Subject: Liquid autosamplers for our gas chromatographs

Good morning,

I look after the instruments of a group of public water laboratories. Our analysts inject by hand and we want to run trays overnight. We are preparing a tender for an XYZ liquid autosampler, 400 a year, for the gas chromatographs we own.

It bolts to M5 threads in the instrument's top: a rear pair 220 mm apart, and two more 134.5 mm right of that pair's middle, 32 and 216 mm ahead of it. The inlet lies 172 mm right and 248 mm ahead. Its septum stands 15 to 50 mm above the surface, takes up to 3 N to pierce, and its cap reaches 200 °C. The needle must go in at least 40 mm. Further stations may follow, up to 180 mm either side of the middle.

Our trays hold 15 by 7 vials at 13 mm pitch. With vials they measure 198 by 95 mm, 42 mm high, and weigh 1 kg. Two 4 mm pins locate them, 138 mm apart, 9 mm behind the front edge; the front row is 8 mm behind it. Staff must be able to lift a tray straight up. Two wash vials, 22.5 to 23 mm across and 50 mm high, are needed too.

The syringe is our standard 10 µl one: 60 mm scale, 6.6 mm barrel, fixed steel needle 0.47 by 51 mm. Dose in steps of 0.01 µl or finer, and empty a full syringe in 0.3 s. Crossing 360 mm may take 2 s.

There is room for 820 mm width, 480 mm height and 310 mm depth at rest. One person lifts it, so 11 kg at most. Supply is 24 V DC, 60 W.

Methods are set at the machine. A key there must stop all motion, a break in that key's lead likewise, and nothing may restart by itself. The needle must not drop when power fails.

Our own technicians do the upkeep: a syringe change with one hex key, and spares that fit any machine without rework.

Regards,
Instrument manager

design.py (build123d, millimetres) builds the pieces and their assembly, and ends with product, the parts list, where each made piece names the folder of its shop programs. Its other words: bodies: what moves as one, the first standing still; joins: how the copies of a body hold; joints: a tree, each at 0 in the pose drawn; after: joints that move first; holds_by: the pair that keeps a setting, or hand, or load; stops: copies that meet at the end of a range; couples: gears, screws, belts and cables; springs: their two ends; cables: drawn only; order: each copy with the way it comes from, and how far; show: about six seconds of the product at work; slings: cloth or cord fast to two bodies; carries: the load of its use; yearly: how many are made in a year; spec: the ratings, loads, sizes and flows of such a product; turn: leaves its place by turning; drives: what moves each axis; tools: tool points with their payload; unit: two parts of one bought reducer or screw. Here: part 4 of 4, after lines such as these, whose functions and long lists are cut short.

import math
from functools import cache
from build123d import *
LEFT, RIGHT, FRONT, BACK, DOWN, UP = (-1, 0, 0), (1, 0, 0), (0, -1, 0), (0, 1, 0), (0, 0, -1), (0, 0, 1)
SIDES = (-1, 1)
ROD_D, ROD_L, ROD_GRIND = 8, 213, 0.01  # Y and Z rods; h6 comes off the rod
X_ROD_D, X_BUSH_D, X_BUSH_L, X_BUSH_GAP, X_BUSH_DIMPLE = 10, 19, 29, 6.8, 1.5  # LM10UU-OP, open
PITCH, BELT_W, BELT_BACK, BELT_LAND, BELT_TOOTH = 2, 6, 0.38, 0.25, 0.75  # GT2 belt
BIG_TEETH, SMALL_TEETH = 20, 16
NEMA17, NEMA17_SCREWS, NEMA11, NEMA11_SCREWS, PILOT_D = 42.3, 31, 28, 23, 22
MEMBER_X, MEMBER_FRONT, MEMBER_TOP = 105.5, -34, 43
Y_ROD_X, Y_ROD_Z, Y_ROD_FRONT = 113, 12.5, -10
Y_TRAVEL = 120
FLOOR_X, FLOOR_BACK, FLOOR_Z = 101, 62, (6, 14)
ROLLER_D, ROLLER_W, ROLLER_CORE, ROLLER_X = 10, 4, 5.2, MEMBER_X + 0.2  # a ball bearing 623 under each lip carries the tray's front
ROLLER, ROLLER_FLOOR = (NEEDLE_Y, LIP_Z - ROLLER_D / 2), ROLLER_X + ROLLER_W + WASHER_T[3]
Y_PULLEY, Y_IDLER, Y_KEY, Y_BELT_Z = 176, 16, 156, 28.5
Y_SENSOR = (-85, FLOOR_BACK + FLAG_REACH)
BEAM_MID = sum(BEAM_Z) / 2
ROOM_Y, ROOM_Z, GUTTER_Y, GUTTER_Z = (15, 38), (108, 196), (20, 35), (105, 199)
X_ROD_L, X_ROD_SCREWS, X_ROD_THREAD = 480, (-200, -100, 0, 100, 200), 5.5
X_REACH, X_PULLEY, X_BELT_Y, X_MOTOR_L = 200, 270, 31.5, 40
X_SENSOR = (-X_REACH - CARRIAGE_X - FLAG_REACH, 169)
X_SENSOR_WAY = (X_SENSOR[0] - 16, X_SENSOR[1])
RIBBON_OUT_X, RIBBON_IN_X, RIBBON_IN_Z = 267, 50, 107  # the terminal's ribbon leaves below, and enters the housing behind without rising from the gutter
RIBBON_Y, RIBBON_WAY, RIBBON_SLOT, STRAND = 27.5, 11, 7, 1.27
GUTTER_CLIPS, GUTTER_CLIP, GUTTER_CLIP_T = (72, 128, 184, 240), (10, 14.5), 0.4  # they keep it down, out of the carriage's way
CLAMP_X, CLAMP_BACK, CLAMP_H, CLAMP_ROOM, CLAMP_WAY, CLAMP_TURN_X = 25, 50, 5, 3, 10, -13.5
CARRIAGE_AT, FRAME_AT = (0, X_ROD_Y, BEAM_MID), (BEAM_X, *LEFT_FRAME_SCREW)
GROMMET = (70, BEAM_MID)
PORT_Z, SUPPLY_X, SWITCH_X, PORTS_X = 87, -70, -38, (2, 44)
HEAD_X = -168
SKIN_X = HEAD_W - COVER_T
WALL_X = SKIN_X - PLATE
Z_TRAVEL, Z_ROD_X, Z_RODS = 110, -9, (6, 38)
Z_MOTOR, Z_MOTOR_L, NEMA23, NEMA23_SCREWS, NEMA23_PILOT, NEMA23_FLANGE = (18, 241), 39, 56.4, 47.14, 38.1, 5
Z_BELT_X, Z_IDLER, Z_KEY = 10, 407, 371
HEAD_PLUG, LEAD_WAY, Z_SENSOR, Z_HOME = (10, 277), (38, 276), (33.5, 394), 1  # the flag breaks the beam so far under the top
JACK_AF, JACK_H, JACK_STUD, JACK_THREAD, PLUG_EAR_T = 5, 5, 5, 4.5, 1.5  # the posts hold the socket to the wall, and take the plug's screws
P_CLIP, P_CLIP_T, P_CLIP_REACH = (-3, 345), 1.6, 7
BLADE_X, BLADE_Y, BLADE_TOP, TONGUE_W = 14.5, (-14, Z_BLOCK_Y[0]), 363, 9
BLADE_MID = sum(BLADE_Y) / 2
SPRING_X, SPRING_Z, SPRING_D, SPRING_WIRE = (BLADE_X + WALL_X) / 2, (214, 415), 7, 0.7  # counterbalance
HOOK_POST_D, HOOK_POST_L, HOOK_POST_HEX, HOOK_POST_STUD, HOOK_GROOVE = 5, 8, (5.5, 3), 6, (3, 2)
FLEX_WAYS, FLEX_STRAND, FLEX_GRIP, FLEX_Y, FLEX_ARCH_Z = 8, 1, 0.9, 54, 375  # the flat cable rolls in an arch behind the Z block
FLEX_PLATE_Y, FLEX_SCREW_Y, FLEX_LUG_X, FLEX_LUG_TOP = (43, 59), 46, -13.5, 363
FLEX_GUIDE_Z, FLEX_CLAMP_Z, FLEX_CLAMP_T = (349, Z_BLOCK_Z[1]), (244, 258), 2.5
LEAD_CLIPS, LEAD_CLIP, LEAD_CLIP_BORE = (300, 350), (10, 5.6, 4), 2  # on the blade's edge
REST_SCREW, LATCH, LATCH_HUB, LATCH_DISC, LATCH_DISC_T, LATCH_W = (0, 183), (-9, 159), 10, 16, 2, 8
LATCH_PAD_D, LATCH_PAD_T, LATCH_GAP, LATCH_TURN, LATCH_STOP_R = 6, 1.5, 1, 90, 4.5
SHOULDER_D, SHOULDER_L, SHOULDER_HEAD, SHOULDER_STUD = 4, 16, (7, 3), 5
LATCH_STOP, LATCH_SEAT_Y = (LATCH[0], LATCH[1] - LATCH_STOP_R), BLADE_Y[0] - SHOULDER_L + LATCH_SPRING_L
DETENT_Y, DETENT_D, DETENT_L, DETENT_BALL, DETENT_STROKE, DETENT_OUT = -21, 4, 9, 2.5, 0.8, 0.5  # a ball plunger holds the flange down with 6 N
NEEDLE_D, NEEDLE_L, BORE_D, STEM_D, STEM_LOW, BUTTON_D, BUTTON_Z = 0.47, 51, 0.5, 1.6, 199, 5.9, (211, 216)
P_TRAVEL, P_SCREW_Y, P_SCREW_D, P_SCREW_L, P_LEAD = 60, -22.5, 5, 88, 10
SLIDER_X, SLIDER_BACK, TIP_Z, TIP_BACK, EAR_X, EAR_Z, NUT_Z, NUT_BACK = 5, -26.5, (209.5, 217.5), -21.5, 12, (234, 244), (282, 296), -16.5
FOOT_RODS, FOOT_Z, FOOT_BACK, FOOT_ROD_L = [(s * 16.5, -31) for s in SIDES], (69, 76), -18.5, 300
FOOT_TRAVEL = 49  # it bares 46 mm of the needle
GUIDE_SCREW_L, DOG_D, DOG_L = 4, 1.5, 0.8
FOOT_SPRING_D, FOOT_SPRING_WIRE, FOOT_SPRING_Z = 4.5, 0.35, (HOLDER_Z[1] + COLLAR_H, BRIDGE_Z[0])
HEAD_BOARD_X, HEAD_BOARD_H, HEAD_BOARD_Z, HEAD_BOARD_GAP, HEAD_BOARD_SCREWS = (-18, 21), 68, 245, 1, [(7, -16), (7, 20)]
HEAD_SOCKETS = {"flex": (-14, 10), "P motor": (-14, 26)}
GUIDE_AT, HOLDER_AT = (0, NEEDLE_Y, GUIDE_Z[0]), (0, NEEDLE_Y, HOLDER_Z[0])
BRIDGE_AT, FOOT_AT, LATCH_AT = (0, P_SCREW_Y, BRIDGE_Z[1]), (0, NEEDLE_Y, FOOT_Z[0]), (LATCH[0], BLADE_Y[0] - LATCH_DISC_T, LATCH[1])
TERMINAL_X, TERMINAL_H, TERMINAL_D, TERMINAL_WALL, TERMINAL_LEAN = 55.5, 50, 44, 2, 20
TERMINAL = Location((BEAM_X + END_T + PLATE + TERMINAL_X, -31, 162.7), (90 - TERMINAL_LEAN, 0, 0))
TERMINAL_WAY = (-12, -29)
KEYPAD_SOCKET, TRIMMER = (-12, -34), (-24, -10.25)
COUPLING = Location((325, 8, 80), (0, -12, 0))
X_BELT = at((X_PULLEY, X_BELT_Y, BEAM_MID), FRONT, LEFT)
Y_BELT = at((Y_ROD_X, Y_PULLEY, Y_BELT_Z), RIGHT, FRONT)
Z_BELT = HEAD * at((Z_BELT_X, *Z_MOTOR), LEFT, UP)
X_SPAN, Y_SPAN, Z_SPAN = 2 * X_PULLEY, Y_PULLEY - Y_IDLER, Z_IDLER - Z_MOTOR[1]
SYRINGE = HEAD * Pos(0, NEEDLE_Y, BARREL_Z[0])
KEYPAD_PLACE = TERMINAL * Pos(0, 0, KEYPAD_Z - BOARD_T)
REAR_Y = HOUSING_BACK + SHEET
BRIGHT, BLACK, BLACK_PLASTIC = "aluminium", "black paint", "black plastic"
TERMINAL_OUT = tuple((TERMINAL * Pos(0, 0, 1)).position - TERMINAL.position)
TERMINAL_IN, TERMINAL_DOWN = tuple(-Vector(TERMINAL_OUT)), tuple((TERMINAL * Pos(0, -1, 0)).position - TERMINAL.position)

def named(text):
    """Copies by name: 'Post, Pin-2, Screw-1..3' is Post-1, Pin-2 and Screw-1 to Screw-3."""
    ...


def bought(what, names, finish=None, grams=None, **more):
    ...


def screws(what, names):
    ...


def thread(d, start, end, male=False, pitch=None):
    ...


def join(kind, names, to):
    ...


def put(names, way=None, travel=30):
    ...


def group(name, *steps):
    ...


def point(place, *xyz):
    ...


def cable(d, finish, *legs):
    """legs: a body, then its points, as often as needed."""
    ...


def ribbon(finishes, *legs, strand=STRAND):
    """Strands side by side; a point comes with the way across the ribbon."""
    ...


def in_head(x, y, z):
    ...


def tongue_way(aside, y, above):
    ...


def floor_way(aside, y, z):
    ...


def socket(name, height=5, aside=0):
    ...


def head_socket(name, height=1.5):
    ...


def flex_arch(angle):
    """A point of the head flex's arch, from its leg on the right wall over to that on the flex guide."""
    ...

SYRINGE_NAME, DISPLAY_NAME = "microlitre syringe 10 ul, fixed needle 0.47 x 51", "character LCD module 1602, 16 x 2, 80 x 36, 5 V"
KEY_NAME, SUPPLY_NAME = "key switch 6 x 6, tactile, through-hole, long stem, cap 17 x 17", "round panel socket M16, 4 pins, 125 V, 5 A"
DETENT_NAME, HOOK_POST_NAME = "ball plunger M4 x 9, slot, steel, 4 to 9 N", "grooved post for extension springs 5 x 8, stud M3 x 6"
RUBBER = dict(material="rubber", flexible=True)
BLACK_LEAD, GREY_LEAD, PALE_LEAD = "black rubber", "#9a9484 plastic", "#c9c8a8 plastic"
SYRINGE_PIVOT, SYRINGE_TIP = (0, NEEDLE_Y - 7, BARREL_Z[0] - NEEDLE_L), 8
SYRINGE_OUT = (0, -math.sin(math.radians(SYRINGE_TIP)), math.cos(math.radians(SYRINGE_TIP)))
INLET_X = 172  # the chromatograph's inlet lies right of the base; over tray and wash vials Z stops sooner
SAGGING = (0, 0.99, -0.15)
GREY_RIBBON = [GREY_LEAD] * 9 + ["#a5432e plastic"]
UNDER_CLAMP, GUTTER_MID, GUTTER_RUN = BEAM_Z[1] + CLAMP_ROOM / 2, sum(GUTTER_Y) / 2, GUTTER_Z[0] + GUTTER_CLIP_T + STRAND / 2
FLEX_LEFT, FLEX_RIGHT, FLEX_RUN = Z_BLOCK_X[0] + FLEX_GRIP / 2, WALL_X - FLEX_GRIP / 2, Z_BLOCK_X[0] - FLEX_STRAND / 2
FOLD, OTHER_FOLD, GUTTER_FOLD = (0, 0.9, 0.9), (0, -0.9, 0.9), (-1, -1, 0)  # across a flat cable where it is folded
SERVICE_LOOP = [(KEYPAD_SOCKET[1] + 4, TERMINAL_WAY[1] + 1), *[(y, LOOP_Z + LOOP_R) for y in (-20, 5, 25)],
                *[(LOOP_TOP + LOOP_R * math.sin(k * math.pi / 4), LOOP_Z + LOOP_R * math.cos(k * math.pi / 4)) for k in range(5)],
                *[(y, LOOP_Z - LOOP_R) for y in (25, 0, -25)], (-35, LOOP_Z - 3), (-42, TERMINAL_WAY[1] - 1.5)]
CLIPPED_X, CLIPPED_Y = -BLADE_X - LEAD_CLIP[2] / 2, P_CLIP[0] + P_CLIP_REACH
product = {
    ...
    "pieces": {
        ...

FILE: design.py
        **bought(f"hardened and ground linear shaft 10 h6 x {X_ROD_L}, 5 radial threads M3, one end slotted", "X rod", "ground steel", material="hardened shaft steel",
                 threads=[thread(3, *[(X_ROD_D / 2 - deep, 0, X_ROD_L / 2 + x) for deep in (0, X_ROD_THREAD)]) for x in X_ROD_SCREWS]),
        **bought(f"hardened and ground linear shaft 8 h6 x {ROD_L}", "Guide rod", "ground steel", material="hardened shaft steel"),
        **bought("hardened and ground stainless linear shaft 3 h6 x 160", "Plunger rod", "stainless steel", material="stainless steel 420"),
        **bought(f"hardened and ground stainless linear shaft 3 h6 x {FOOT_ROD_L}", "Foot rod", "stainless steel", material="stainless steel 420"),
        **bought("linear ball bush 10 x 19 x 29, open, with fixing holes, 372 N", "X bush", "steel", 23),
        **bought("linear ball bush 8 x 15 x 45, long, 431 N", "Y bush", "steel", 31),
        **bought("linear ball bush 8 x 15 x 24, standard, 274 N", "Z bush", "steel", 16),
        **bought("rubber buffer ring 7.5 x 14 x 3", "Buffer ring", "black rubber", material="rubber"),
        **bought("BEARING 623", "Roller core, Roller"),
        **bought("rubber sleeve 2.8 x 5 x 4", "Plunger buffer", "black rubber", material="rubber"),
        **bought("rubber buffer 10 x 10, stud M4 x 5", "X buffer", "black rubber", 2, threads=[thread(4, (0, 0, 0), (0, 0, -5), True)]),
        **bought("flat pleated bellows cover 66 wide, 35 pleats, coated fabric", "Left bellows, Right bellows", "black fabric", 22,
                 material="fabric", flexible=True),
        **bought("self-adhesive soft closed-cell foam tape 14 x 1", "Vial liner", "black rubber", material="foam"),
        **bought("self-adhesive foam dot 6 x 1.5", "Latch pad", "black rubber", material="foam"),
        **bought("self-adhesive foam tape 1.2 thick", "Clamp pad", "black rubber", material="foam"),  # both drawn as the ribbon squeezes them
        **bought("self-adhesive foam tape 4 thick", "Slot pad", "black rubber", material="foam"),
        **bought(SYRINGE_NAME, "Syringe barrel", "clear", material="glass"),
        **bought(SYRINGE_NAME, "Syringe needle, Syringe plunger", "stainless steel", material="stainless steel 304"),
        **bought(DETENT_NAME, "Flange detent", "blackened steel", 0.67, material="mild steel", threads=[thread(4, (0, 0, -DETENT_L), (0, 0, 0), True)]),
        **bought(DETENT_NAME, "Flange ball", "steel", 0.064, material="hardened steel"),

        **bought("slotted optical switch, 4 mm gap, 5 V", "Home sensor", BLACK_PLASTIC, 1.5),
        **bought("slotted optical switch TCPT1300, surface mount, 3 mm gap, 0.3 mm aperture", "Head sensor", BLACK_PLASTIC, 0.07),
        **bought(DISPLAY_NAME, "Display board", "green", 10),
        **bought(DISPLAY_NAME, "Display glass", "#4c7a22 plastic", 23),
        **bought("pin header 1x16, 2.54 mm pitch, straight", "Display header", BLACK_PLASTIC, 0.8),
        **bought(f"{KEY_NAME} with a lamp hole, 12 V 50 mA", "Function key", "#2fc0b4 plastic", 2),
        **bought("red LED 3 mm on a spacer, 20 mA", "Key lamp", "#7a4a42 plastic", 0.3),
        **bought(f"{KEY_NAME}, 12 V 50 mA", "Arrow key", "#2fc0b4 plastic", 2),
        **bought(SUPPLY_NAME, "Supply socket", "nickel", 12, threads=[thread(16, (0, 0, 0), (0, 0, 11.5), True, 1)]),
        **bought(SUPPLY_NAME, "Supply socket nut", "nickel", 1.4, threads=[thread(16, (0, 0, 0), (0, 0, 2), pitch=1)]),
        **bought("rectangular rocker switch 21 x 15, cut-out 19.2 x 13, 1-pole, 6 A", "Power switch", BLACK_PLASTIC, 3.7, material="PA6"),
        **bought("D-sub socket DE-9, solder cups, 5 A", "Signal socket", "nickel", 7),
        **bought("D-sub socket DA-15, solder cups, 5 A", "Head socket", "nickel", 9),
        **bought("D-sub plug DA-15 for ribbon cable, with strain relief", "Head plug", BLACK_PLASTIC, 11),
        **bought("latched ribbon connector pair, 10 ways, 1 A", "Ribbon coupling", "#8d8878 plastic", 6),
        **bought("insulated ring terminal M3, 1.5 mm2", "Earth terminal", "#2f9ad0 plastic", 0.8, material="copper"),
        **bought("slit rubber cable bush, hole 14, bore 10, 3 mm panel", "Side grommet", "black rubber", **RUBBER),
        **bought("slit rubber cable bush, hole 12, bore 8, 5 mm panel", "Beam grommet", "black rubber", **RUBBER),
        **bought("push-in rubber cable bush, hole 7, bore 4, 3 mm panel", "Head grommet", "black rubber", **RUBBER),
        **bought("slit rubber grommet for a 14 mm hole, 14 x 10, 1.5 mm panel", "Grommet", "black rubber", **RUBBER),
        **bought("self-adhesive nylon clip for a 2 mm lead", "Lead clip", BLACK_PLASTIC, material="PA6"),
        **bought("self-adhesive steel clip for a 10-way ribbon, 14.5 x 10", "Gutter clip", "zinc steel", material="mild steel"),
        **bought("nylon clip for a 2 mm lead, screw hole 3.2", "Sensor lead clip", BLACK_PLASTIC, material="PA6"),

        **screws("ISO4762 M2.5x6", "P motor short screw"),
        **screws("ISO4762 M2.5x14", "P motor long screw"),
        **screws("ISO4762 M3x8", "X motor screw"),
        **screws("ISO4762 M3x5", "Head plug screw"),
        **screws("ISO4762 M3x12", "X rod screw"),
        **screws("ISO4762 M3x14", "Hanger screw"),
        **screws("ISO4762 M3x16", "X key screw, Shelf screw, Z key screw, Blade screw"),
        **screws("ISO4762 M4x10", "Beam screw, Barrel rest screw"),
        **screws("ISO7380 M2.5x4", "Sensor screw"),
        **screws("ISO7380 M2.5x5", "Flag screw, Flex screw, Flex guide screw"),
        **screws("ISO7380 M2.5x6", "X sensor screw"),
        **screws("ISO7380 M2.5x8", "Head board screw, Spine screw, Lead nut screw"),
        **screws("ISO7380 M2.5x10", "Ribbon clamp screw, Display screw, Button clamp screw"),
        **screws("ISO7380 M3x4", "Head cover screw, Earth screw, Tray guide screw"),
        **screws("ISO7380 M3x5", "Bracket screw"),
        **screws("ISO7380 M3x6", "Y motor screw, Rear panel screw, Signal socket screw, Lid screw, Drive cover screw, Head back screw, "
                 "Terminal mount screw, Panel screw, Oil hole screw"),
        **screws("ISO7380 M3x8", "Block screw, Controller screw, Clip screw"),
        **screws("ISO7380 M3x10", "Side plate screw"),
        **screws("ISO7380 M3x12", "Y key screw"),
        **screws("ISO7380 M3x14", "Y idler screw, Wash holder screw"),
        **screws("ISO7380 M4x8", "Z motor screw"),
        **screws("ISO7380 M5x16", "Z idler screw"),
        **screws("ISO7380 M5x25", "X idler screw"),
        **screws("ISO10642 M3x6", "Left frame screw"),
        **screws("ISO10642 M3x8", "Wall screw"),
        **screws("ISO10642 M3x10", "Floor screw, End plate screw, Bridge screw, Terminal screw"),
        **screws("ISO10642 M3x14", "Holder screw, Head screw"),
        **screws("ISO10642 M4x12", "Member screw"),
        **bought("ISO4026 M2.5x3", "Collar screw"),
        **bought("ISO4026 M3x4", "Pulley screw"),
        **bought("ISO4026 M2.5x6", "Foot screw"),
        **bought("ISO4026 M3x5", "X bush screw"),
        **screws("ISO4026 M4x6", "Slider screw"),
        **bought("ISO4026 M4x25", "Right frame screw"),
        **bought("ISO4026 M4x5", "Rod lock"),
        **bought(HOOK_POST_NAME, "Spring anchor, Spring post", "stainless steel", material="stainless steel 303",
                 threads=[thread(3, (0, 0, 0), (0, 0, -HOOK_POST_STUD), True)]),
        **bought("shoulder screw 4 x 16, short thread M3 x 5", "Latch screw", "blackened steel", threads=[thread(3, (0, 0, 0), (0, 0, -SHOULDER_STUD), True)]),
        **bought("set screw with dog point DIN 915, M2.5 x 4, A2", "Guide screw", "stainless steel", material="stainless steel 304",
                 threads=[thread(2.5, (0, 0, 0), (0, 0, DOG_L - GUIDE_SCREW_L), True)]),
        **bought("D-sub jack post, hexagon 5 x 5, stud M3 x 5, tapped M3", "Jack post", "nickel", material="brass",
                 threads=[thread(3, (0, 0, 0), (0, 0, -JACK_STUD), True), thread(3, (0, 0, JACK_H), (0, 0, JACK_H - JACK_THREAD))]),
        **bought("ISO4032 M2.5", "Display nut"),
        **bought("ISO4032 M3", "Signal socket nut, Spring post nut, Clip nut"),
        **bought("ISO4032 M4", "Barrel rest nut"),
        **bought("ISO4032 M5", "X idler nut"),
        **bought("ISO7089 M3", "Bracket washer, Roller washer"),
        **bought("ISO7089 M4", "Beam washer, Barrel rest washer"),
        **bought("ISO7089 M5", "X idler washer"),
        **bought("round spacer M2.5 x 4, bore 2.7, outside 5, nylon", "Display spacer", "white plastic", material="PA6"),
        **bought("nylon washer 2.7 x 5 x 1", "Head board spacer", "white plastic", material="PA6"),
        **bought("ISO2338 2.5x6", "Z bush pin, Button clamp pin"),
        **bought("ISO2338 2.5x10", "Latch pin"),
        **bought("ISO2338 3x8", "Member pin, Block pin"),
        **bought("ISO2338 3x10", "Head pin, Blade pin"),
        **bought("ISO2338 3x12", "Roller pin"),
        **bought("ISO2338 3x20", "X rod pin"),
        **bought("ISO2338 4x10", "Tray pin"),
        **bought("CLINCH M3", "Clinch nut"),
        **bought("STANDOFF M3x10", "Controller standoff"),
        **bought("STANDOFF M3x16", "Panel standoff"),
    },
    "bodies": {
        "frame": [],
        "tray": named("Tray floor, Tray pin-1..2, Left cheek, Right cheek, Floor screw-1..6, Tray guide screw-1..4, Left bush block, Right bush block, Y bush-1..2, "
                      "Block screw-1..8, Block pin-1..4, Belt key-1, Y key screw-1..2, Flag-1, Flag screw-1"),
        "head": named("X carriage, X bush-1..4, X bush screw-1..4, Belt key-2, X key screw-1..2, Flag-2, Flag screw-2, Head pin-1..2, Head spine, Head screw-1..3, "
                      "Head shelf, Shelf screw-1..2, Head cap, Left head wall, Right head wall, Wall screw-1..8, Spine screw-1..6, Head back, "
                      "Head back screw-1..4, Head cover, Head cover screw-1..4, Label, Guide rod-3..4, Buffer ring-5..8, Z motor, "
                      "Z motor screw-1..4, Z belt, Idler core-2, Z idler screw, Idler hanger, Hanger screw-1..2, Home sensor-3, "
                      "Sensor screw-3..4, Head grommet, Head socket, Jack post-1..2, Head plug, Head plug screw-1..2, Spring post, Spring post nut, Counterbalance spring, "
                      "Sensor lead clip, Clip screw, Clip nut, Flex clamp, Flex screw-1..2"),
        "syringe": named("Z block, Z bush-1..4, Z bush pin-1..4, Flex guide, Flex guide screw-1..2, Belt key-3, Z key screw-1..2, Flag-3, Flag screw-3, "
                         "Blade, Blade screw-1..3, Blade pin-1..2, Spring anchor, Lead clip-1..2, Barrel guide, Flange holder, Holder screw-1..4, "
                         "Flange detent, Flange ball, Barrel rest washer, Barrel rest nut, Barrel rest screw, Latch pin, Latch washer, Latch spring, Latch screw, "
                         "Bridge, Bridge screw-1..2, P motor, P motor long screw-1..2, P motor short screw-1..2, Plunger rod-1..2, Plunger buffer-1..2, "
                         "Syringe barrel, Syringe needle, Head board, Head sensor-1..2, Head board spacer-1..2, Head board screw-1..2, Foot spring-1..2"),
        "latch": named("Latch, Latch pad"),
        "plunger": named("Plunger slider, Button clamp, Button clamp pin, Button clamp screw, Lead nut, Lead nut screw-1..2, Slider screw, Syringe plunger"),
        "foot": named("Foot, Upper needle guide, Lower needle guide, Guide screw, Foot rod-1..2, Foot screw-1..2, Foot collar, Vane collar, Collar screw-1..2"),
        "x rotor": named("X motor shaft, X pulley, Pulley screw-2"),
        "y rotor": named("Y motor shaft, Y pulley, Pulley screw-1"),
        "z rotor": named("Z motor shaft, Z pulley, Pulley screw-3"),
        "p rotor": named("Lead screw"),
        "x idler": named("Idler-1"),
        "y idler": named("Y idler"),
        "z idler": named("Idler-2"),
        "left roller": named("Roller-1"),
        "right roller": named("Roller-2"),
    },
    # Set screws that stay shut, jack posts, idler axles, hanger screws, the latch screw, the flange detent and the spring anchor go in with thread-locking compound, which has no join here
    "joins": [
        *join("press", "Tray pin-1..2", "Tray floor"), *join("press", "Head pin-1..2", "X carriage"), *join("press", "X rod pin-1..2", "Beam"),
        *join("press", "Roller pin-1", "Left member"), *join("press", "Roller pin-2, Member pin-1..2", "Right member"),
        *join("press", "Roller core-1", "Roller pin-1"), *join("press", "Roller core-2", "Roller pin-2"),
        *join("press", "Block pin-1..2", "Left bush block"), *join("press", "Block pin-3..4", "Right bush block"),
        *join("press", "Blade pin-1..2, Z bush pin-1..4", "Z block"), *join("press", "Latch pin", "Blade"), *join("press", "Button clamp pin", "Button clamp"),
        *join("press", "Clinch nut-1..2, Clinch nut-4..5", "Chassis"), *join("press", "Clinch nut-3, Controller standoff-1..8", "Rear panel"),
        *join("press", "Panel standoff-1..6", "Terminal panel"),  # nuts and standoffs are clinched into their sheets
        *[j for k in range(4) for j in join("press", f"Buffer ring-{2 * k + 1}..{2 * k + 2}", f"Guide rod-{k + 1}")],
        *join("press", "Plunger buffer-1", "Plunger rod-1"), *join("press", "Plunger buffer-2", "Plunger rod-2"),
        *join("glue", "Z bush-1..4", "Z block"),  # retaining compound
        *join("glue", "Y bush-1", "Left bush block"), *join("glue", "Y bush-2", "Right bush block"),
        *join("glue", "Vial liner-1..2", "Wash holder"), *join("glue", "Label", "Head cover"), *join("glue", "Overlay", "Terminal panel"),
        *join("glue", "Lead clip-1..2", "Blade"), *join("glue", "Latch pad", "Latch"),
        *join("glue", "Clamp pad-1, Slot pad-1..4, Gutter clip-1..4", "Beam"), *join("glue", "Clamp pad-2", "Ribbon clamp"), *join("glue", "Slot pad-5..6", "Terminal body"),
        *join("glue", "Left bellows frame, X carriage", "Left bellows"), *join("glue", "Right bellows frame, X carriage", "Right bellows"),  # adhesive end flaps
        *join("solder", "Function key-1..4, Arrow key-1..4, Key lamp-1..4, Display header", "Keypad board"), *join("solder", "Display header", "Display board"),
        *join("solder", "Head sensor-1..2", "Head board"), *join("snap", "Power switch", "Rear panel"),
    ],
    "joints": [
        {"name": "x", "type": "slide", "on": "frame", "moves": "head", "at": in_head(*CARRIAGE_AT), "axis": RIGHT, "range": [-X_REACH - HEAD_X, X_REACH - HEAD_X]},
        {"name": "y", "type": "slide", "on": "frame", "moves": "tray", "at": (0, Y_KEY, Y_ROD_Z), "axis": FRONT, "range": [0, Y_TRAVEL]},
        {"name": "z", "type": "slide", "on": "head", "moves": "syringe", "at": in_head(Z_ROD_X, Z_MOTOR[0], Z_KEY), "axis": UP, "range": [-Z_TRAVEL, 0],
         "after": {"x": INLET_X - HEAD_X}},
        {"name": "plunger", "type": "slide", "on": "syringe", "moves": "plunger", "at": in_head(0, P_SCREW_Y, NUT_Z[0]), "axis": UP, "range": [0, P_TRAVEL]},
        {"name": "foot", "type": "slide", "on": "syringe", "moves": "foot", "at": in_head(*GUIDE_AT), "axis": UP, "range": [0, FOOT_TRAVEL]},
        {"name": "latch", "type": "hinge", "on": "syringe", "moves": "latch", "at": in_head(*LATCH_AT), "axis": FRONT, "range": [0, LATCH_TURN],
         "holds_by": named("Latch washer, Latch")},
        {"name": "x rotor", "type": "hinge", "on": "frame", "moves": "x rotor", "at": point(X_BELT, 0, 0, 0), "axis": FRONT},
        {"name": "y rotor", "type": "hinge", "on": "frame", "moves": "y rotor", "at": point(Y_BELT, 0, 0, 0), "axis": RIGHT},
        {"name": "z rotor", "type": "hinge", "on": "head", "moves": "z rotor", "at": point(Z_BELT, 0, 0, 0), "axis": LEFT},
        {"name": "p rotor", "type": "hinge", "on": "syringe", "moves": "p rotor", "at": in_head(*BRIDGE_AT), "axis": DOWN},
        {"name": "x idler", "type": "hinge", "on": "frame", "moves": "x idler", "at": point(X_BELT, X_SPAN, 0, 0), "axis": FRONT},
        {"name": "y idler", "type": "hinge", "on": "frame", "moves": "y idler", "at": point(Y_BELT, Y_SPAN, 0, 0), "axis": RIGHT},
        {"name": "z idler", "type": "hinge", "on": "head", "moves": "z idler", "at": point(Z_BELT, Z_SPAN, 0, 0), "axis": LEFT},
        {"name": "left roller", "type": "hinge", "on": "frame", "moves": "left roller", "at": (-ROLLER_X, *ROLLER), "axis": RIGHT},
        {"name": "right roller", "type": "hinge", "on": "frame", "moves": "right roller", "at": (ROLLER_X, *ROLLER), "axis": RIGHT},
    ],
    "stops": [
        {"joint": "x", "at": -X_REACH - HEAD_X, "between": named("X carriage, X buffer-1")},
        {"joint": "x", "at": X_REACH - HEAD_X, "between": named("X carriage, X buffer-2")},
        {"joint": "y", "at": 0, "between": named("Y bush-2, Buffer ring-4")},
        {"joint": "y", "at": Y_TRAVEL, "between": named("Right bush block, Buffer ring-3")},
        {"joint": "z", "at": 0, "between": named("Z bush-2, Buffer ring-6")},
        {"joint": "z", "at": -Z_TRAVEL, "between": named("Z bush-1, Buffer ring-5")},
        {"joint": "foot", "at": 0, "between": named("Foot collar-1, Flange holder")},
        {"joint": "foot", "at": FOOT_TRAVEL, "between": named("Foot, Barrel guide")},
        {"joint": "plunger", "at": 0, "between": named("Button clamp, Flange holder")},
        {"joint": "plunger", "at": P_TRAVEL, "between": named("Plunger slider, Plunger buffer-1")},
        *[{"joint": "latch", "at": end, "between": named("Latch, Latch pin")} for end in (0, LATCH_TURN)],
    ],

    "couples": [  # degrees of the motor to a millimetre
        {"follows": "x rotor", "drive": "x", "ratio": 360 / (BIG_TEETH * PITCH), "between": named("X pulley, Belt key-2"), "belt": "X belt-1"},
        {"follows": "y rotor", "drive": "y", "ratio": -360 / (SMALL_TEETH * PITCH), "between": named("Y pulley, Belt key-1"), "belt": "Y belt-1"},
        {"follows": "z rotor", "drive": "z", "ratio": -360 / (BIG_TEETH * PITCH), "between": named("Z pulley, Belt key-3"), "belt": "Z belt-1"},
        {"follows": "p rotor", "drive": "plunger", "ratio": 360 / P_LEAD, "between": named("Lead screw, Lead nut"), "unit": True},
        {"follows": "x idler", "drive": "x rotor", "between": named("Idler-1, X pulley"), "belt": "X belt-1"},
        {"follows": "y idler", "drive": "y rotor", "between": named("Y idler, Y pulley"), "belt": "Y belt-1"},
        {"follows": "z idler", "drive": "z rotor", "between": named("Idler-2, Z pulley"), "belt": "Z belt-1"},
        {"follows": "left roller", "drive": "y", "between": named("Roller-1, Left cheek"), "friction": True},
        {"follows": "right roller", "drive": "y", "between": named("Roller-2, Right cheek"), "friction": True},
    ],
    "drives": [  # rated: the steady pull of belt or nut; peak: from half the motor's holding torque, on the screw at an efficiency of 0.65
        {"joint": "x", "by": named("X motor, X motor shaft"), "rated": 26, "peak": 33, "speed": 250},
        {"joint": "y", "by": named("Y motor, Y motor shaft"), "rated": 20, "peak": 25, "speed": 120},
        {"joint": "z", "by": named("Z motor, Z motor shaft"), "rated": 26, "peak": 43, "speed": 200},
        {"joint": "plunger", "by": named("P motor, Lead screw"), "rated": 8, "peak": 12, "speed": 250},
    ],
    "tools": [{"on": "Syringe needle-1", "at": point(SYRINGE, 0, 0, -NEEDLE_L), "payload_kg": 0.02},
              {"on": "Tray floor-1", "at": (0, (MEMBER_FRONT + FLOOR_BACK) / 2, FLOOR_Z[1]), "payload_kg": 1}],
    "carries": [{"on": ["Tray floor-1"], "newtons": 10}],
    "slings": [["Left bellows-1", "frame", "head"], ["Right bellows-1", "frame", "head"]],  # bellows fold evenly and never go taut
    "springs": [
        {"copy": "Counterbalance spring-1", "from": ["syringe", in_head(SPRING_X, BLADE_MID, SPRING_Z[0])],
         "to": ["head", in_head(SPRING_X, BLADE_MID, SPRING_Z[1])]},
        *[{"copy": f"Foot spring-{k + 1}", "from": ["foot", in_head(x, y, FOOT_SPRING_Z[0])], "to": ["syringe", in_head(x, y, FOOT_SPRING_Z[1])]}
          for k, (x, y) in enumerate(FOOT_RODS)],
        {"copy": "Latch spring-1", "from": ["latch", in_head(LATCH[0], LATCH_SEAT_Y, LATCH[1])], "to": ["syringe", in_head(LATCH[0], BLADE_Y[0] - SHOULDER_L, LATCH[1])]},
    ],
    # Rails: 24 V, 2.5 A from the supply box through Supply socket, Power switch and the controller's 3.15 A fuse; 5 V, 1 A from the controller's converter;
    # the motors' 24 V through the stop relay K2, 6 A, and the soft-start transistor Q3, 18 A, which charges the drivers' capacitors with 1.5 A once K2 has closed.
    # X motor 1 A: driver A1, X motor lead. Y motor 0.8 A: driver A2, Y motor lead. The drivers' fault lines go to an input of the controller.
    # Z brake 0.25 A: from behind K2 through the transistor Q4, which conducts only while driver A3 holds the motor; head ribbon, Z motor lead.
    # Z motor 1 A: driver A3, head ribbon, Z motor lead. P motor 0.67 A: driver A4, head ribbon, head flex, head board, P motor lead.
    # Home sensors X and Y: own leads. Home sensor Z: head ribbon. Slotted plunger and foot sensors: head board, head flex, head ribbon. All go to inputs of the controller.
    # Keys, lamps and display: keypad board, terminal ribbon. There are no encoders or fans.
    # Stop: the terminal feeds a loop through its ribbon. While a motor runs, the clear key or an open ribbon trips a latch, which drops K2, shuts Q3 and Q4 and holds all three off
    # until the run is restarted and homed. At rest the key only clears an entry, and the motors keep their current.
    # The controller reads the voltage behind K2 and behind Q3; it won't arm while either is up, nor step until both are.
    # The chromatograph's ready contact is fed from 5 V; its start contact is the relay K1. Both go through the remote lead.
    # Leads come with their plugs on: these pass the holes, and the slit grommets go in after them. Each has a loop, so that the rear panel can be laid back.
    # The supply box is a unit of its own and is left out. A lead's cores are drawn as one cable, without its plug on the board
    "cables": [
        *ribbon([BLACK_LEAD] * 15,  # head ribbon
                "head", (in_head(SKIN_X + 20, *HEAD_PLUG), BACK), ((-110, 10, 282), BACK), ((-90, 11, 277), SAGGING), ((-68, 12, 268), SAGGING),
                ((-38, 14, 263), SAGGING), ((-22, 16, 250), SAGGING), ((3, 20, 233), SAGGING), ((41, 24, 223), SAGGING), ((85, 30, 222), SAGGING),
                ((131, 32, 223), BACK), ((140, 31, 215), BACK), ((129, 29, 207), BACK),
                "frame", ((82, 28, 207), BACK), ((57, 28, 207), BACK), ((CLAMP_X + 8, RIBBON_Y, UNDER_CLAMP), BACK), ((0, RIBBON_Y, UNDER_CLAMP), BACK),
                ((CLAMP_TURN_X + 2, RIBBON_Y + 2, UNDER_CLAMP), (0.9, 0.9, 0)),
                *[((CLAMP_TURN_X, y, z), RIGHT) for y, z in ((41, UNDER_CLAMP), (45.5, 203), (47.5, 198), (49, 185), (49, 130))],
                ((-10, 56, 121), RIGHT), ((-6, 63, 130), RIGHT), ((0, 62, 174), RIGHT), (socket("head", 18), RIGHT), (socket("head"), RIGHT)),
        *ribbon(GREY_RIBBON, "frame",  # terminal ribbon, to its coupling; its loop lets the panel be drawn right out of the case with the plug on
                (point(KEYPAD_PLACE, *KEYPAD_SOCKET, -5), LEFT), *[(point(TERMINAL, TERMINAL_WAY[0], y, z), LEFT) for y, z in SERVICE_LOOP],
                *[(point(TERMINAL, TERMINAL_WAY[0], -TERMINAL_H - 3 * s, TERMINAL_WAY[1]), LEFT) for s in SIDES],
                ((349, -12, 94), (-0.7, -0.5, 0.5)), ((341, 4, 86), (-0.2, -0.9, 0.3)), (point(COUPLING, 8, 0, 0), FRONT)),
        *ribbon(GREY_RIBBON, "frame",  # and on through the beam's gutter, under its clips; a flat fold turns it into the rear slot
                (point(COUPLING, -8, 0, 0), FRONT), ((303, 10, 81), (0, -0.8, -0.6)), ((272, 15, 73), (0, -0.7, -0.7)), ((252, 19, 73), (-0.3, -0.8, -0.5)),
                ((249, 23, 81), (-0.3, -0.95, 0)), ((264, 27, 88), FRONT), ((RIBBON_OUT_X, GUTTER_MID, 98), FRONT), ((RIBBON_OUT_X, GUTTER_MID, 104.5), FRONT),
                ((RIBBON_OUT_X - 5, GUTTER_MID, GUTTER_RUN + 1), FRONT), ((RIBBON_OUT_X - 14, GUTTER_MID, GUTTER_RUN), FRONT),
                *[((x + s * GUTTER_CLIP[0] / 2, GUTTER_MID, GUTTER_RUN), FRONT) for x in GUTTER_CLIPS[::-1] for s in (1, -1)],
                *[((RIBBON_IN_X + dx, GUTTER_MID + dy, z), GUTTER_FOLD) for dx, dy, z in ((4, 0, GUTTER_RUN), (1, 0, GUTTER_RUN), (0, 1, RIBBON_IN_Z), (0, 4, RIBBON_IN_Z))],
                *[((RIBBON_IN_X, y, z), LEFT) for y, z in ((40, RIBBON_IN_Z), (46, RIBBON_IN_Z), (51, 101), (50, 76), (56, 68), (62, 76), (61, 118))],
                (socket("terminal", 18), LEFT), (socket("terminal"), LEFT)),
        cable(4, BLACK_LEAD, "frame", (X_PULLEY - NEMA17 / 2, 78, BEAM_MID), (225, 76, BEAM_MID), (160, *GROMMET), (135, *GROMMET), (115, *GROMMET),
              (95, 60, 160), (60, 54, 176), (34, 54, 172), (32, 56, 150), (60, 58, 146), (80, 63, 152), socket("X motor", 13), socket("X motor")),  # X motor lead
        cable(2.5, GREY_LEAD, "frame", (X_SENSOR[0] - 3, ROOM_Y[1] - 5, X_SENSOR[1] + 4), (X_SENSOR_WAY[0] + 5, 30, X_SENSOR_WAY[1] + 2),
              (X_SENSOR_WAY[0], 35, X_SENSOR_WAY[1]), (X_SENSOR_WAY[0], 46, X_SENSOR_WAY[1]), (-250, 58, 166), (-170, 68, 155), (-135, *GROMMET), (-115, *GROMMET),
              (-95, 60, 160), (-65, 54, 176), (-38, 54, 172), (-36, 56, 150), (-60, 58, 146), (-80, 63, 152), socket("X sensor", 13), socket("X sensor")),  # X sensor lead
        cable(3.5, BLACK_LEAD, "frame", (64, Y_PULLEY - NEMA17 / 2, Y_BELT_Z), (69, 138, 33), (87, 120, 42), tongue_way(2, 106, -1), tongue_way(2, 93, -1),
              floor_way(3, 83, 47), floor_way(2, 80, 58), floor_way(2, 78, 72), (94, 66, 98), (94, 60, 128), (83, 54, 139), (73, 54, 128), (71, 62, 114),
              socket("Y motor", 14), socket("Y motor")),  # Y motor lead
        cable(2.5, BLACK_LEAD, "frame", (Y_SENSOR[0] + 5.5, Y_SENSOR[1], 10), (-74, 78, 8), (-72, 86, 5), (-72, 100, 5), (-50, 110, 5), (30, 114, 8),
              (78, 114, 38), tongue_way(-3, 104, -1), tongue_way(-3, 92, -1), floor_way(-1, 81, 47), floor_way(-2, 78, 55), floor_way(-2, 77.5, 66),
              (84, 62, 84), (84, 52, 104), (76, 50, 108), (70, 52, 84), (65, 62, 80), (61, 68, 100), socket("Y sensor", 13), socket("Y sensor")),  # Y sensor lead
        cable(3, PALE_LEAD, "frame", (-47, 88, 5.5), (-36, 88, 8), (-6, 88, 8.5), (25, 88, 7), (38, 88, 6), (47, 88, 5.5)),  # earth, from side to side
        cable(3, PALE_LEAD, "frame", (47, 88, 5.5), (30, 85, 6), (-6, 84, 9), (-36, 86, 13), (-48, 92, 11), (-46, 101, 9), (-20, 106, 10), (40, 108, 25),
              (80, 110, 45), tongue_way(-1.5, 102, 3), tongue_way(-1.5, 92, 3), floor_way(0, 84.5, 50), floor_way(-1, 82.5, 56), floor_way(-1, 82.5, 66),
              (66, 78, 73), (25, 72, 66), (5, 52, 66), (-25, 51, 68), (-45, 64, 70), (SUPPLY_X, 72, PORT_Z - 6), (SUPPLY_X + 2.7, 84, PORT_Z - 2.7)),  # earth, to the supply socket
        cable(1.8, "red plastic", "frame", (SUPPLY_X + 2.7, 84, PORT_Z + 2.7), (SUPPLY_X + 5, 73, PORT_Z + 2), (-52, 65, PORT_Z), (SWITCH_X - 2, 69, PORT_Z),
              (SWITCH_X, REAR_Y - 20, PORT_Z)),  # 24 V to the switch
        cable(1.8, "red plastic", "frame", (SWITCH_X + 7, REAR_Y - 20, PORT_Z), (SWITCH_X + 6, 67, PORT_Z + 4), (-55, 63, 104),
              socket("supply", 15, 2), socket("supply", 5, 2)),  # and on to the controller
        cable(1.8, BLACK_LEAD, "frame", (SUPPLY_X - 2.7, 84, PORT_Z + 2.7), (SUPPLY_X - 4, 73, PORT_Z + 6), (-73, 68, 105),
              socket("supply", 15, -2), socket("supply", 5, -2)),  # 0 V
        *[cable(2.5, GREY_LEAD, "frame", (x, REAR_Y - 5, PORT_Z), (x, 80, PORT_Z + 1), (x, 69, 99), socket(name, 13), socket(name))
          for x, name in zip(PORTS_X, ("serial", "remote"))],
        cable(3, BLACK_LEAD, "head", in_head(SKIN_X + 24, 32, 265.5), in_head(SKIN_X + 18, 36, 274), in_head(SKIN_X + 7, *LEAD_WAY), in_head(WALL_X - 1, *LEAD_WAY),
              in_head(17, 30, 272), in_head(17, 20, 274), in_head(SKIN_X - 5, 15, HEAD_PLUG[1])),  # Z motor lead
        cable(1.8, GREY_LEAD, "head", in_head(WALL_X - 4, Z_SENSOR[0] - 5.5, Z_SENSOR[1] - 3), in_head(21.5, 18, 378),
              *[in_head(22.2, CLIPPED_Y, P_CLIP[1] + up) for up in (14, 0, -14)], in_head(19, 8, 290), in_head(SKIN_X - 5, HEAD_PLUG[0], HEAD_PLUG[1] + 3)),  # Z sensor lead
        *ribbon([GREY_LEAD] * FLEX_WAYS,  # head flex: folded where it stands still, and taped to the wall and the Z block
                "head", (in_head(SKIN_X - 5, 3, HEAD_PLUG[1] - 2), BACK), (in_head(20, 3, 271), BACK), (in_head(22.5, 4, 263), FOLD), (in_head(22.5, 14, 262), UP),
                (in_head(22.5, 24, 262), UP), (in_head(22.5, 33, 260), FOLD), (in_head(22.5, 34, 248), BACK), (in_head(22.5, 35, 235), FOLD),
                (in_head(23, 44, 233), UP), (in_head(FLEX_RIGHT, FLEX_Y - 1, 234), OTHER_FOLD),
                *[(in_head(FLEX_RIGHT, FLEX_Y, z), FRONT) for z in FLEX_CLAMP_Z],
                "syringe", *[(flex_arch(angle), FRONT) for angle in range(0, 181, 30)],
                *[(in_head(FLEX_LEFT, FLEX_Y, z), FRONT) for z in (FLEX_LUG_TOP, FLEX_GUIDE_Z[0])], (in_head(FLEX_RUN, FLEX_Y - 1, 342), OTHER_FOLD),
                (in_head(FLEX_RUN, 44, 341), UP), (in_head(FLEX_RUN, -2, 341), UP), (in_head(FLEX_RUN - 1, -11.5, 340), OTHER_FOLD),
                (in_head(-22, -12.5, 328), FRONT), (in_head(-22, -12.5, 268), FRONT), (in_head(-22, -13.5, 256), OTHER_FOLD),
                (in_head(-21, -17.5, HEAD_BOARD_Z + HEAD_SOCKETS["flex"][1]), UP), (head_socket("flex"), UP), strand=FLEX_STRAND),
        cable(2, BLACK_LEAD, "syringe", head_socket("P motor"), in_head(-19, -17.5, 274), in_head(-18, -13, 284),
              *[in_head(CLIPPED_X, BLADE_MID, z + up) for z in LEAD_CLIPS for up in (-6, 6)], in_head(-17, -14, 380), in_head(-17, -20, 394),
              in_head(-NEMA11 / 2, P_SCREW_Y, 399)),  # P motor lead
    ],
    "order": [
        group("left cheek", put("Left bush block"), put("Y bush-1", BACK, 60), put("Block pin-1..2", RIGHT), put("Left cheek", RIGHT), put("Block screw-1..4, Tray guide screw-1..2", RIGHT)),
        group("right cheek", put("Right bush block"), put("Y bush-2", BACK, 60), put("Block pin-3..4", LEFT), put("Right cheek", LEFT), put("Block screw-5..8, Tray guide screw-3..4", LEFT),
              put("Y belt", RIGHT), put("Belt key-1", RIGHT), put("Y key screw-1..2", LEFT)),
        group("left side", put("Left member"), put("Oil hole screw", UP), put("Roller pin-1", RIGHT), put("Roller washer-1", RIGHT), put("Roller core-1, Roller-1", RIGHT)),
        group("right side", put("Right member"), put("Member pin-1..2", DOWN), put("Roller pin-2", LEFT), put("Roller washer-2", LEFT),
              put("Roller core-2, Roller-2", LEFT), put("Y idler, Y idler core", LEFT), put("Y idler screw", LEFT)),
        group("bay", put("Tray floor"), put("Tray pin-1..2", UP), put("@left cheek", LEFT), put("@right cheek", RIGHT),
              put("Floor screw-1..3", LEFT), put("Floor screw-4..6", RIGHT), put("Flag-1", BACK), put("Flag screw-1", BACK),
              put("Guide rod-1..2", BACK, 230), put("Buffer ring-1, Buffer ring-3", FRONT), put("Buffer ring-2, Buffer ring-4", BACK),
              put("@right side", RIGHT), put("Rod lock-3..4", DOWN), put("@left side", LEFT)),
        group("y drive", put("Motor bracket"), put("Y motor, Y motor shaft", LEFT, 40), put("Y motor screw-1..4", RIGHT),
              put("Y pulley", RIGHT), put("Pulley screw-1", FRONT)),
        put("Mounting plate"),
        put("Home sensor-1", UP), put("Sensor screw-1..2", UP),
        put("@bay", UP, 60), put("Member screw-1..4", DOWN), put("Rod lock-1..2", DOWN),
        put("@y drive", LEFT, 40), put("Bracket washer-1..2", UP, 60), put("Bracket screw-1..2", UP, 60),
        put("Earth terminal-1..2", UP), put("Earth screw-1..2", UP),

        put("Left side plate", LEFT, 50), put("Right side plate", RIGHT, 50), put("Side plate screw-1..4", LEFT), put("Side plate screw-5..8", RIGHT),
        put("Side grommet-1", LEFT), put("Side grommet-2", RIGHT),
        group("wash", put("Wash holder"), put("Vial liner-1..2", UP)), put("@wash", LEFT), put("Wash holder screw-1..2", LEFT),
        group("chassis", put("Chassis"), put("Clinch nut-1..2", DOWN, 10), put("Clinch nut-4..5", FRONT, 10), put("Grommet-1", DOWN)),
        put("@chassis", FRONT, 150),

        group("x carriage", put("X carriage"), put("X bush-1..2", LEFT, 40), put("X bush-3..4", RIGHT, 40),
              put("X bush screw-1..2", DOWN), put("X bush screw-3..4", UP), put("Head pin-1..2", FRONT),
              put("Flag-2", LEFT), put("Flag screw-2", LEFT), put("X belt", BACK), put("Belt key-2", BACK), put("X key screw-1..2", FRONT, 40)),
        group("x drive", put("X motor, X motor shaft"), put("X pulley", FRONT), put("Pulley screw-2", LEFT)),
        # The terminal's ribbon is laid in the empty beam, with its clips on it; the pads follow its plug through the slots.
        group("beam", put("Beam"), {"put": named("Gutter clip-1..4"), "path": [(0, 0, 5), (0, -4.5, 0), (0, 0, 25), (0, -40, 0)]},
              put("Slot pad-1..2", DOWN), put("Slot pad-3..4", BACK),
              put("X rod pin-1..2", BACK), put("@x carriage", LEFT, 620), put("X buffer-1..2, Home sensor-2", FRONT, 50), put("X sensor screw-1..2", FRONT, 50),
              put("Beam grommet", BACK), put("@x drive", BACK, 40), put("X motor screw-1..4", FRONT, 50),
              put("X idler washer-2", FRONT, 50), put("X idler washer-1", FRONT, 50), put("Idler-1, Idler core-1", FRONT, 50),
              put("X idler screw", FRONT, 60), put("X idler washer-3", BACK), put("X idler nut", BACK),
              put("X rod-1..2", LEFT, 560), put("X rod screw-1..10", BACK), put("Left bellows", LEFT, 140), put("Right bellows", RIGHT, 480),
              put("Left bellows frame", LEFT), put("Right bellows frame", RIGHT), put("Right frame screw", FRONT, 40),
              put("Left end plate", LEFT), put("Right end plate", RIGHT), put("End plate screw-1..4, Left frame screw", LEFT), put("End plate screw-5..8", RIGHT)),
        put("@beam", FRONT, 100), put("Beam washer-1..4", BACK, 60), put("Beam screw-1..4", BACK, 60),

        group("button clamp", put("Button clamp"), put("Button clamp pin", FRONT)),
        group("slider", put("Plunger slider"), put("@button clamp", BACK), put("Button clamp screw", BACK), put("Lead nut", UP), put("Lead nut screw-1..2", UP)),
        group("plunger drive", put("Bridge"), put("P motor, Lead screw", UP, 110), put("P motor long screw-1..2, P motor short screw-1..2", DOWN),
              put("Plunger rod-1..2", DOWN), put("Plunger buffer-1..2", DOWN, 170), put("@slider", DOWN, 110)),
        group("needle guides", put("Lower needle guide"), put("Upper needle guide", UP)),
        group("foot", put("Foot"), put("@needle guides", DOWN), put("Guide screw", FRONT), put("Foot rod-1..2", UP), put("Foot screw-1..2", BACK)),
        group("z block", put("Z block"), put("Z bush pin-1..4", LEFT), put("Z bush-1, Z bush-3", DOWN), put("Z bush-2, Z bush-4", UP), put("Blade pin-1..2", FRONT),
              put("Flag-3", RIGHT), put("Flag screw-3", RIGHT), put("Flex guide", LEFT), put("Flex guide screw-1..2", LEFT)),
        group("barrel rest", put("Barrel rest screw"), put("Barrel rest nut", BACK)),
        group("latch", put("Latch"), put("Latch pad", BACK)),
        group("head board", put("Head board"), put("Head sensor-1..2", FRONT)),
        # The foot is pushed up while its springs and the bridge are threaded on its rods, so its collars are locked last.
        # The syringe goes in as it does at each change: needle into the foot's funnel, then tipped upright into its notches.
        group("syringe carriage", put("Blade"), put("Latch pin", BACK), put("Spring anchor", RIGHT), put("Lead clip-1..2", LEFT),
              put("Barrel rest washer, Latch washer", FRONT), put("@barrel rest", FRONT), put("Barrel guide, Flange holder", FRONT), put("Holder screw-1..4", BACK),
              put("Foot collar, Vane collar", FRONT), put("@foot", DOWN, 320), put("Foot spring-1..2", UP, 170),
              {**put("Syringe barrel, Syringe needle, Syringe plunger", SYRINGE_OUT), "turn": {"at": in_head(*SYRINGE_PIVOT), "axis": RIGHT, "angle": SYRINGE_TIP}},
              put("Flange detent, Flange ball", UP), put("Head board spacer-1..2", FRONT), put("@head board", UP, 200), put("Head board screw-1..2", FRONT),
              put("@latch", FRONT), put("Latch spring", FRONT), put("Latch screw", FRONT),
              put("@plunger drive", UP, 220), put("Bridge screw-1..2", BACK, 70), put("Slider screw", FRONT), put("Collar screw-1..2", FRONT),
              put("@z block", BACK), put("Blade screw-1..3", BACK, 70), put("Z belt", RIGHT), put("Belt key-3", RIGHT), put("Z key screw-1..2", LEFT, 40),
              put("Guide rod-3..4", UP, 220), put("Buffer ring-5, Buffer ring-7", DOWN), put("Buffer ring-6, Buffer ring-8", UP)),
        group("hanger", put("Idler hanger"), put("Idler-2, Idler core-2", LEFT), put("Z idler screw", LEFT)),
        group("right wall", put("Right head wall"), put("Home sensor-3", LEFT), put("Sensor screw-3..4", LEFT), put("Head socket, Head grommet", RIGHT),
              put("Jack post-1..2", RIGHT), put("Spring post", LEFT), put("Spring post nut", RIGHT), put("Sensor lead clip, Flex clamp", LEFT), put("Clip screw", RIGHT),
              put("Clip nut, Flex screw-1..2", LEFT)),
        group("z drive", put("Z motor, Z motor shaft"), put("Z pulley", LEFT), put("Pulley screw-3", UP)),
        put("Head spine", FRONT), put("Head screw-1..3", FRONT), put("Head shelf", UP), put("Shelf screw-1..2", UP),
        put("@syringe carriage", UP, 180), put("@hanger", RIGHT), put("Head cap", UP), put("Hanger screw-1..2", UP),
        put("Counterbalance spring", RIGHT), put("@right wall", RIGHT), put("Left head wall", LEFT),
        put("Wall screw-1..4, Spine screw-1..3", LEFT), put("Wall screw-5..8, Spine screw-4..6", RIGHT),
        put("@z drive", RIGHT, 40), put("Z motor screw-1..4", RIGHT, 50), put("Head plug", RIGHT), put("Head plug screw-1..2", RIGHT),
        put("Head back", BACK), put("Head back screw-1..4", BACK),
        put("Head cover", FRONT), put("Head cover screw-1..2", LEFT), put("Head cover screw-3..4", RIGHT), put("Label", FRONT),

        group("keypad", put("Keypad board"), put("Key lamp-1..4, Display header, Display spacer-1..4", TERMINAL_OUT), put("Function key-1..4, Arrow key-1..4", TERMINAL_OUT),
              put("Display board, Display glass", TERMINAL_OUT), put("Display screw-1..4", TERMINAL_OUT), put("Display nut-1..4", TERMINAL_IN)),
        group("terminal panel", put("Terminal panel"), put("Panel standoff-1..6", TERMINAL_OUT), put("Overlay", TERMINAL_OUT),
              put("@keypad", TERMINAL_IN), put("Panel screw-1..6", TERMINAL_IN)),
        group("terminal case", put("Terminal body"), put("Left terminal side", LEFT), put("Terminal screw-1..4", LEFT)),
        # The ribbon's plug is fed up through the slot and out of the open end, and goes on the keypad board before the panel slides in.
        put("@terminal case", RIGHT), put("Terminal mount screw-1..3", RIGHT, 130), put("@terminal panel", RIGHT, 130), put("Slot pad-5..6", TERMINAL_DOWN),
        put("Right terminal side", RIGHT), put("Terminal screw-5..8", RIGHT), put("Ribbon coupling", FRONT),

        group("rear panel", put("Rear panel"), put("Clinch nut-3", DOWN, 10), put("Controller standoff-1..8", BACK),
              put("Grommet-2, Power switch, Signal socket-1..2", BACK), put("Signal socket screw-1..4", BACK), put("Signal socket nut-1..4", FRONT),
              put("Supply socket", FRONT), put("Supply socket nut", BACK), put("Controller board", FRONT), put("Controller screw-1..8", FRONT)),
        {"put": ["@rear panel"], "path": [(0, 30, 0), (0, 0, 220)]}, put("Rear panel screw-1..6", BACK),
        put("Drive cover", BACK, 130), put("Drive cover screw-1..4", BACK),
        put("Lid", BACK, 70), put("Lid screw-1..3", UP),
        group("clamp", put("Ribbon clamp"), put("Clamp pad-2", DOWN)), put("Clamp pad-1", UP), put("@clamp", UP), put("Ribbon clamp screw-1..2", UP),
    ],
    "show": [  # to a vial, draw the sample, to the inlet, inject
        {"move": {"x": 110, "y": 70}, "seconds": 1},
        {"move": {"z": -23}, "seconds": 0.3},
        {"move": {"z": -53, "foot": 30}, "seconds": 0.4},
        {"move": {"plunger": 50}, "seconds": 0.7},
        {"move": {"z": -23, "foot": 0}, "seconds": 0.4},
        {"move": {"z": 0}, "seconds": 0.3},
        {"move": {"x": INLET_X - HEAD_X, "y": 0}, "seconds": 1.2},
        {"move": {"z": -23}, "seconds": 0.2},
        {"move": {"z": -71, "foot": 48}, "seconds": 0.4},
        {"move": {"plunger": 0}, "seconds": 0.3},
        {"move": {"z": -23, "foot": 0}, "seconds": 0.4},
        {"move": {"z": 0}, "seconds": 0.2},
        {"move": {"x": 0}, "seconds": 1.4},
    ],
    "spec": {
        "grams": 10100,
        "volts": 24, "watts": 60,
    },
}
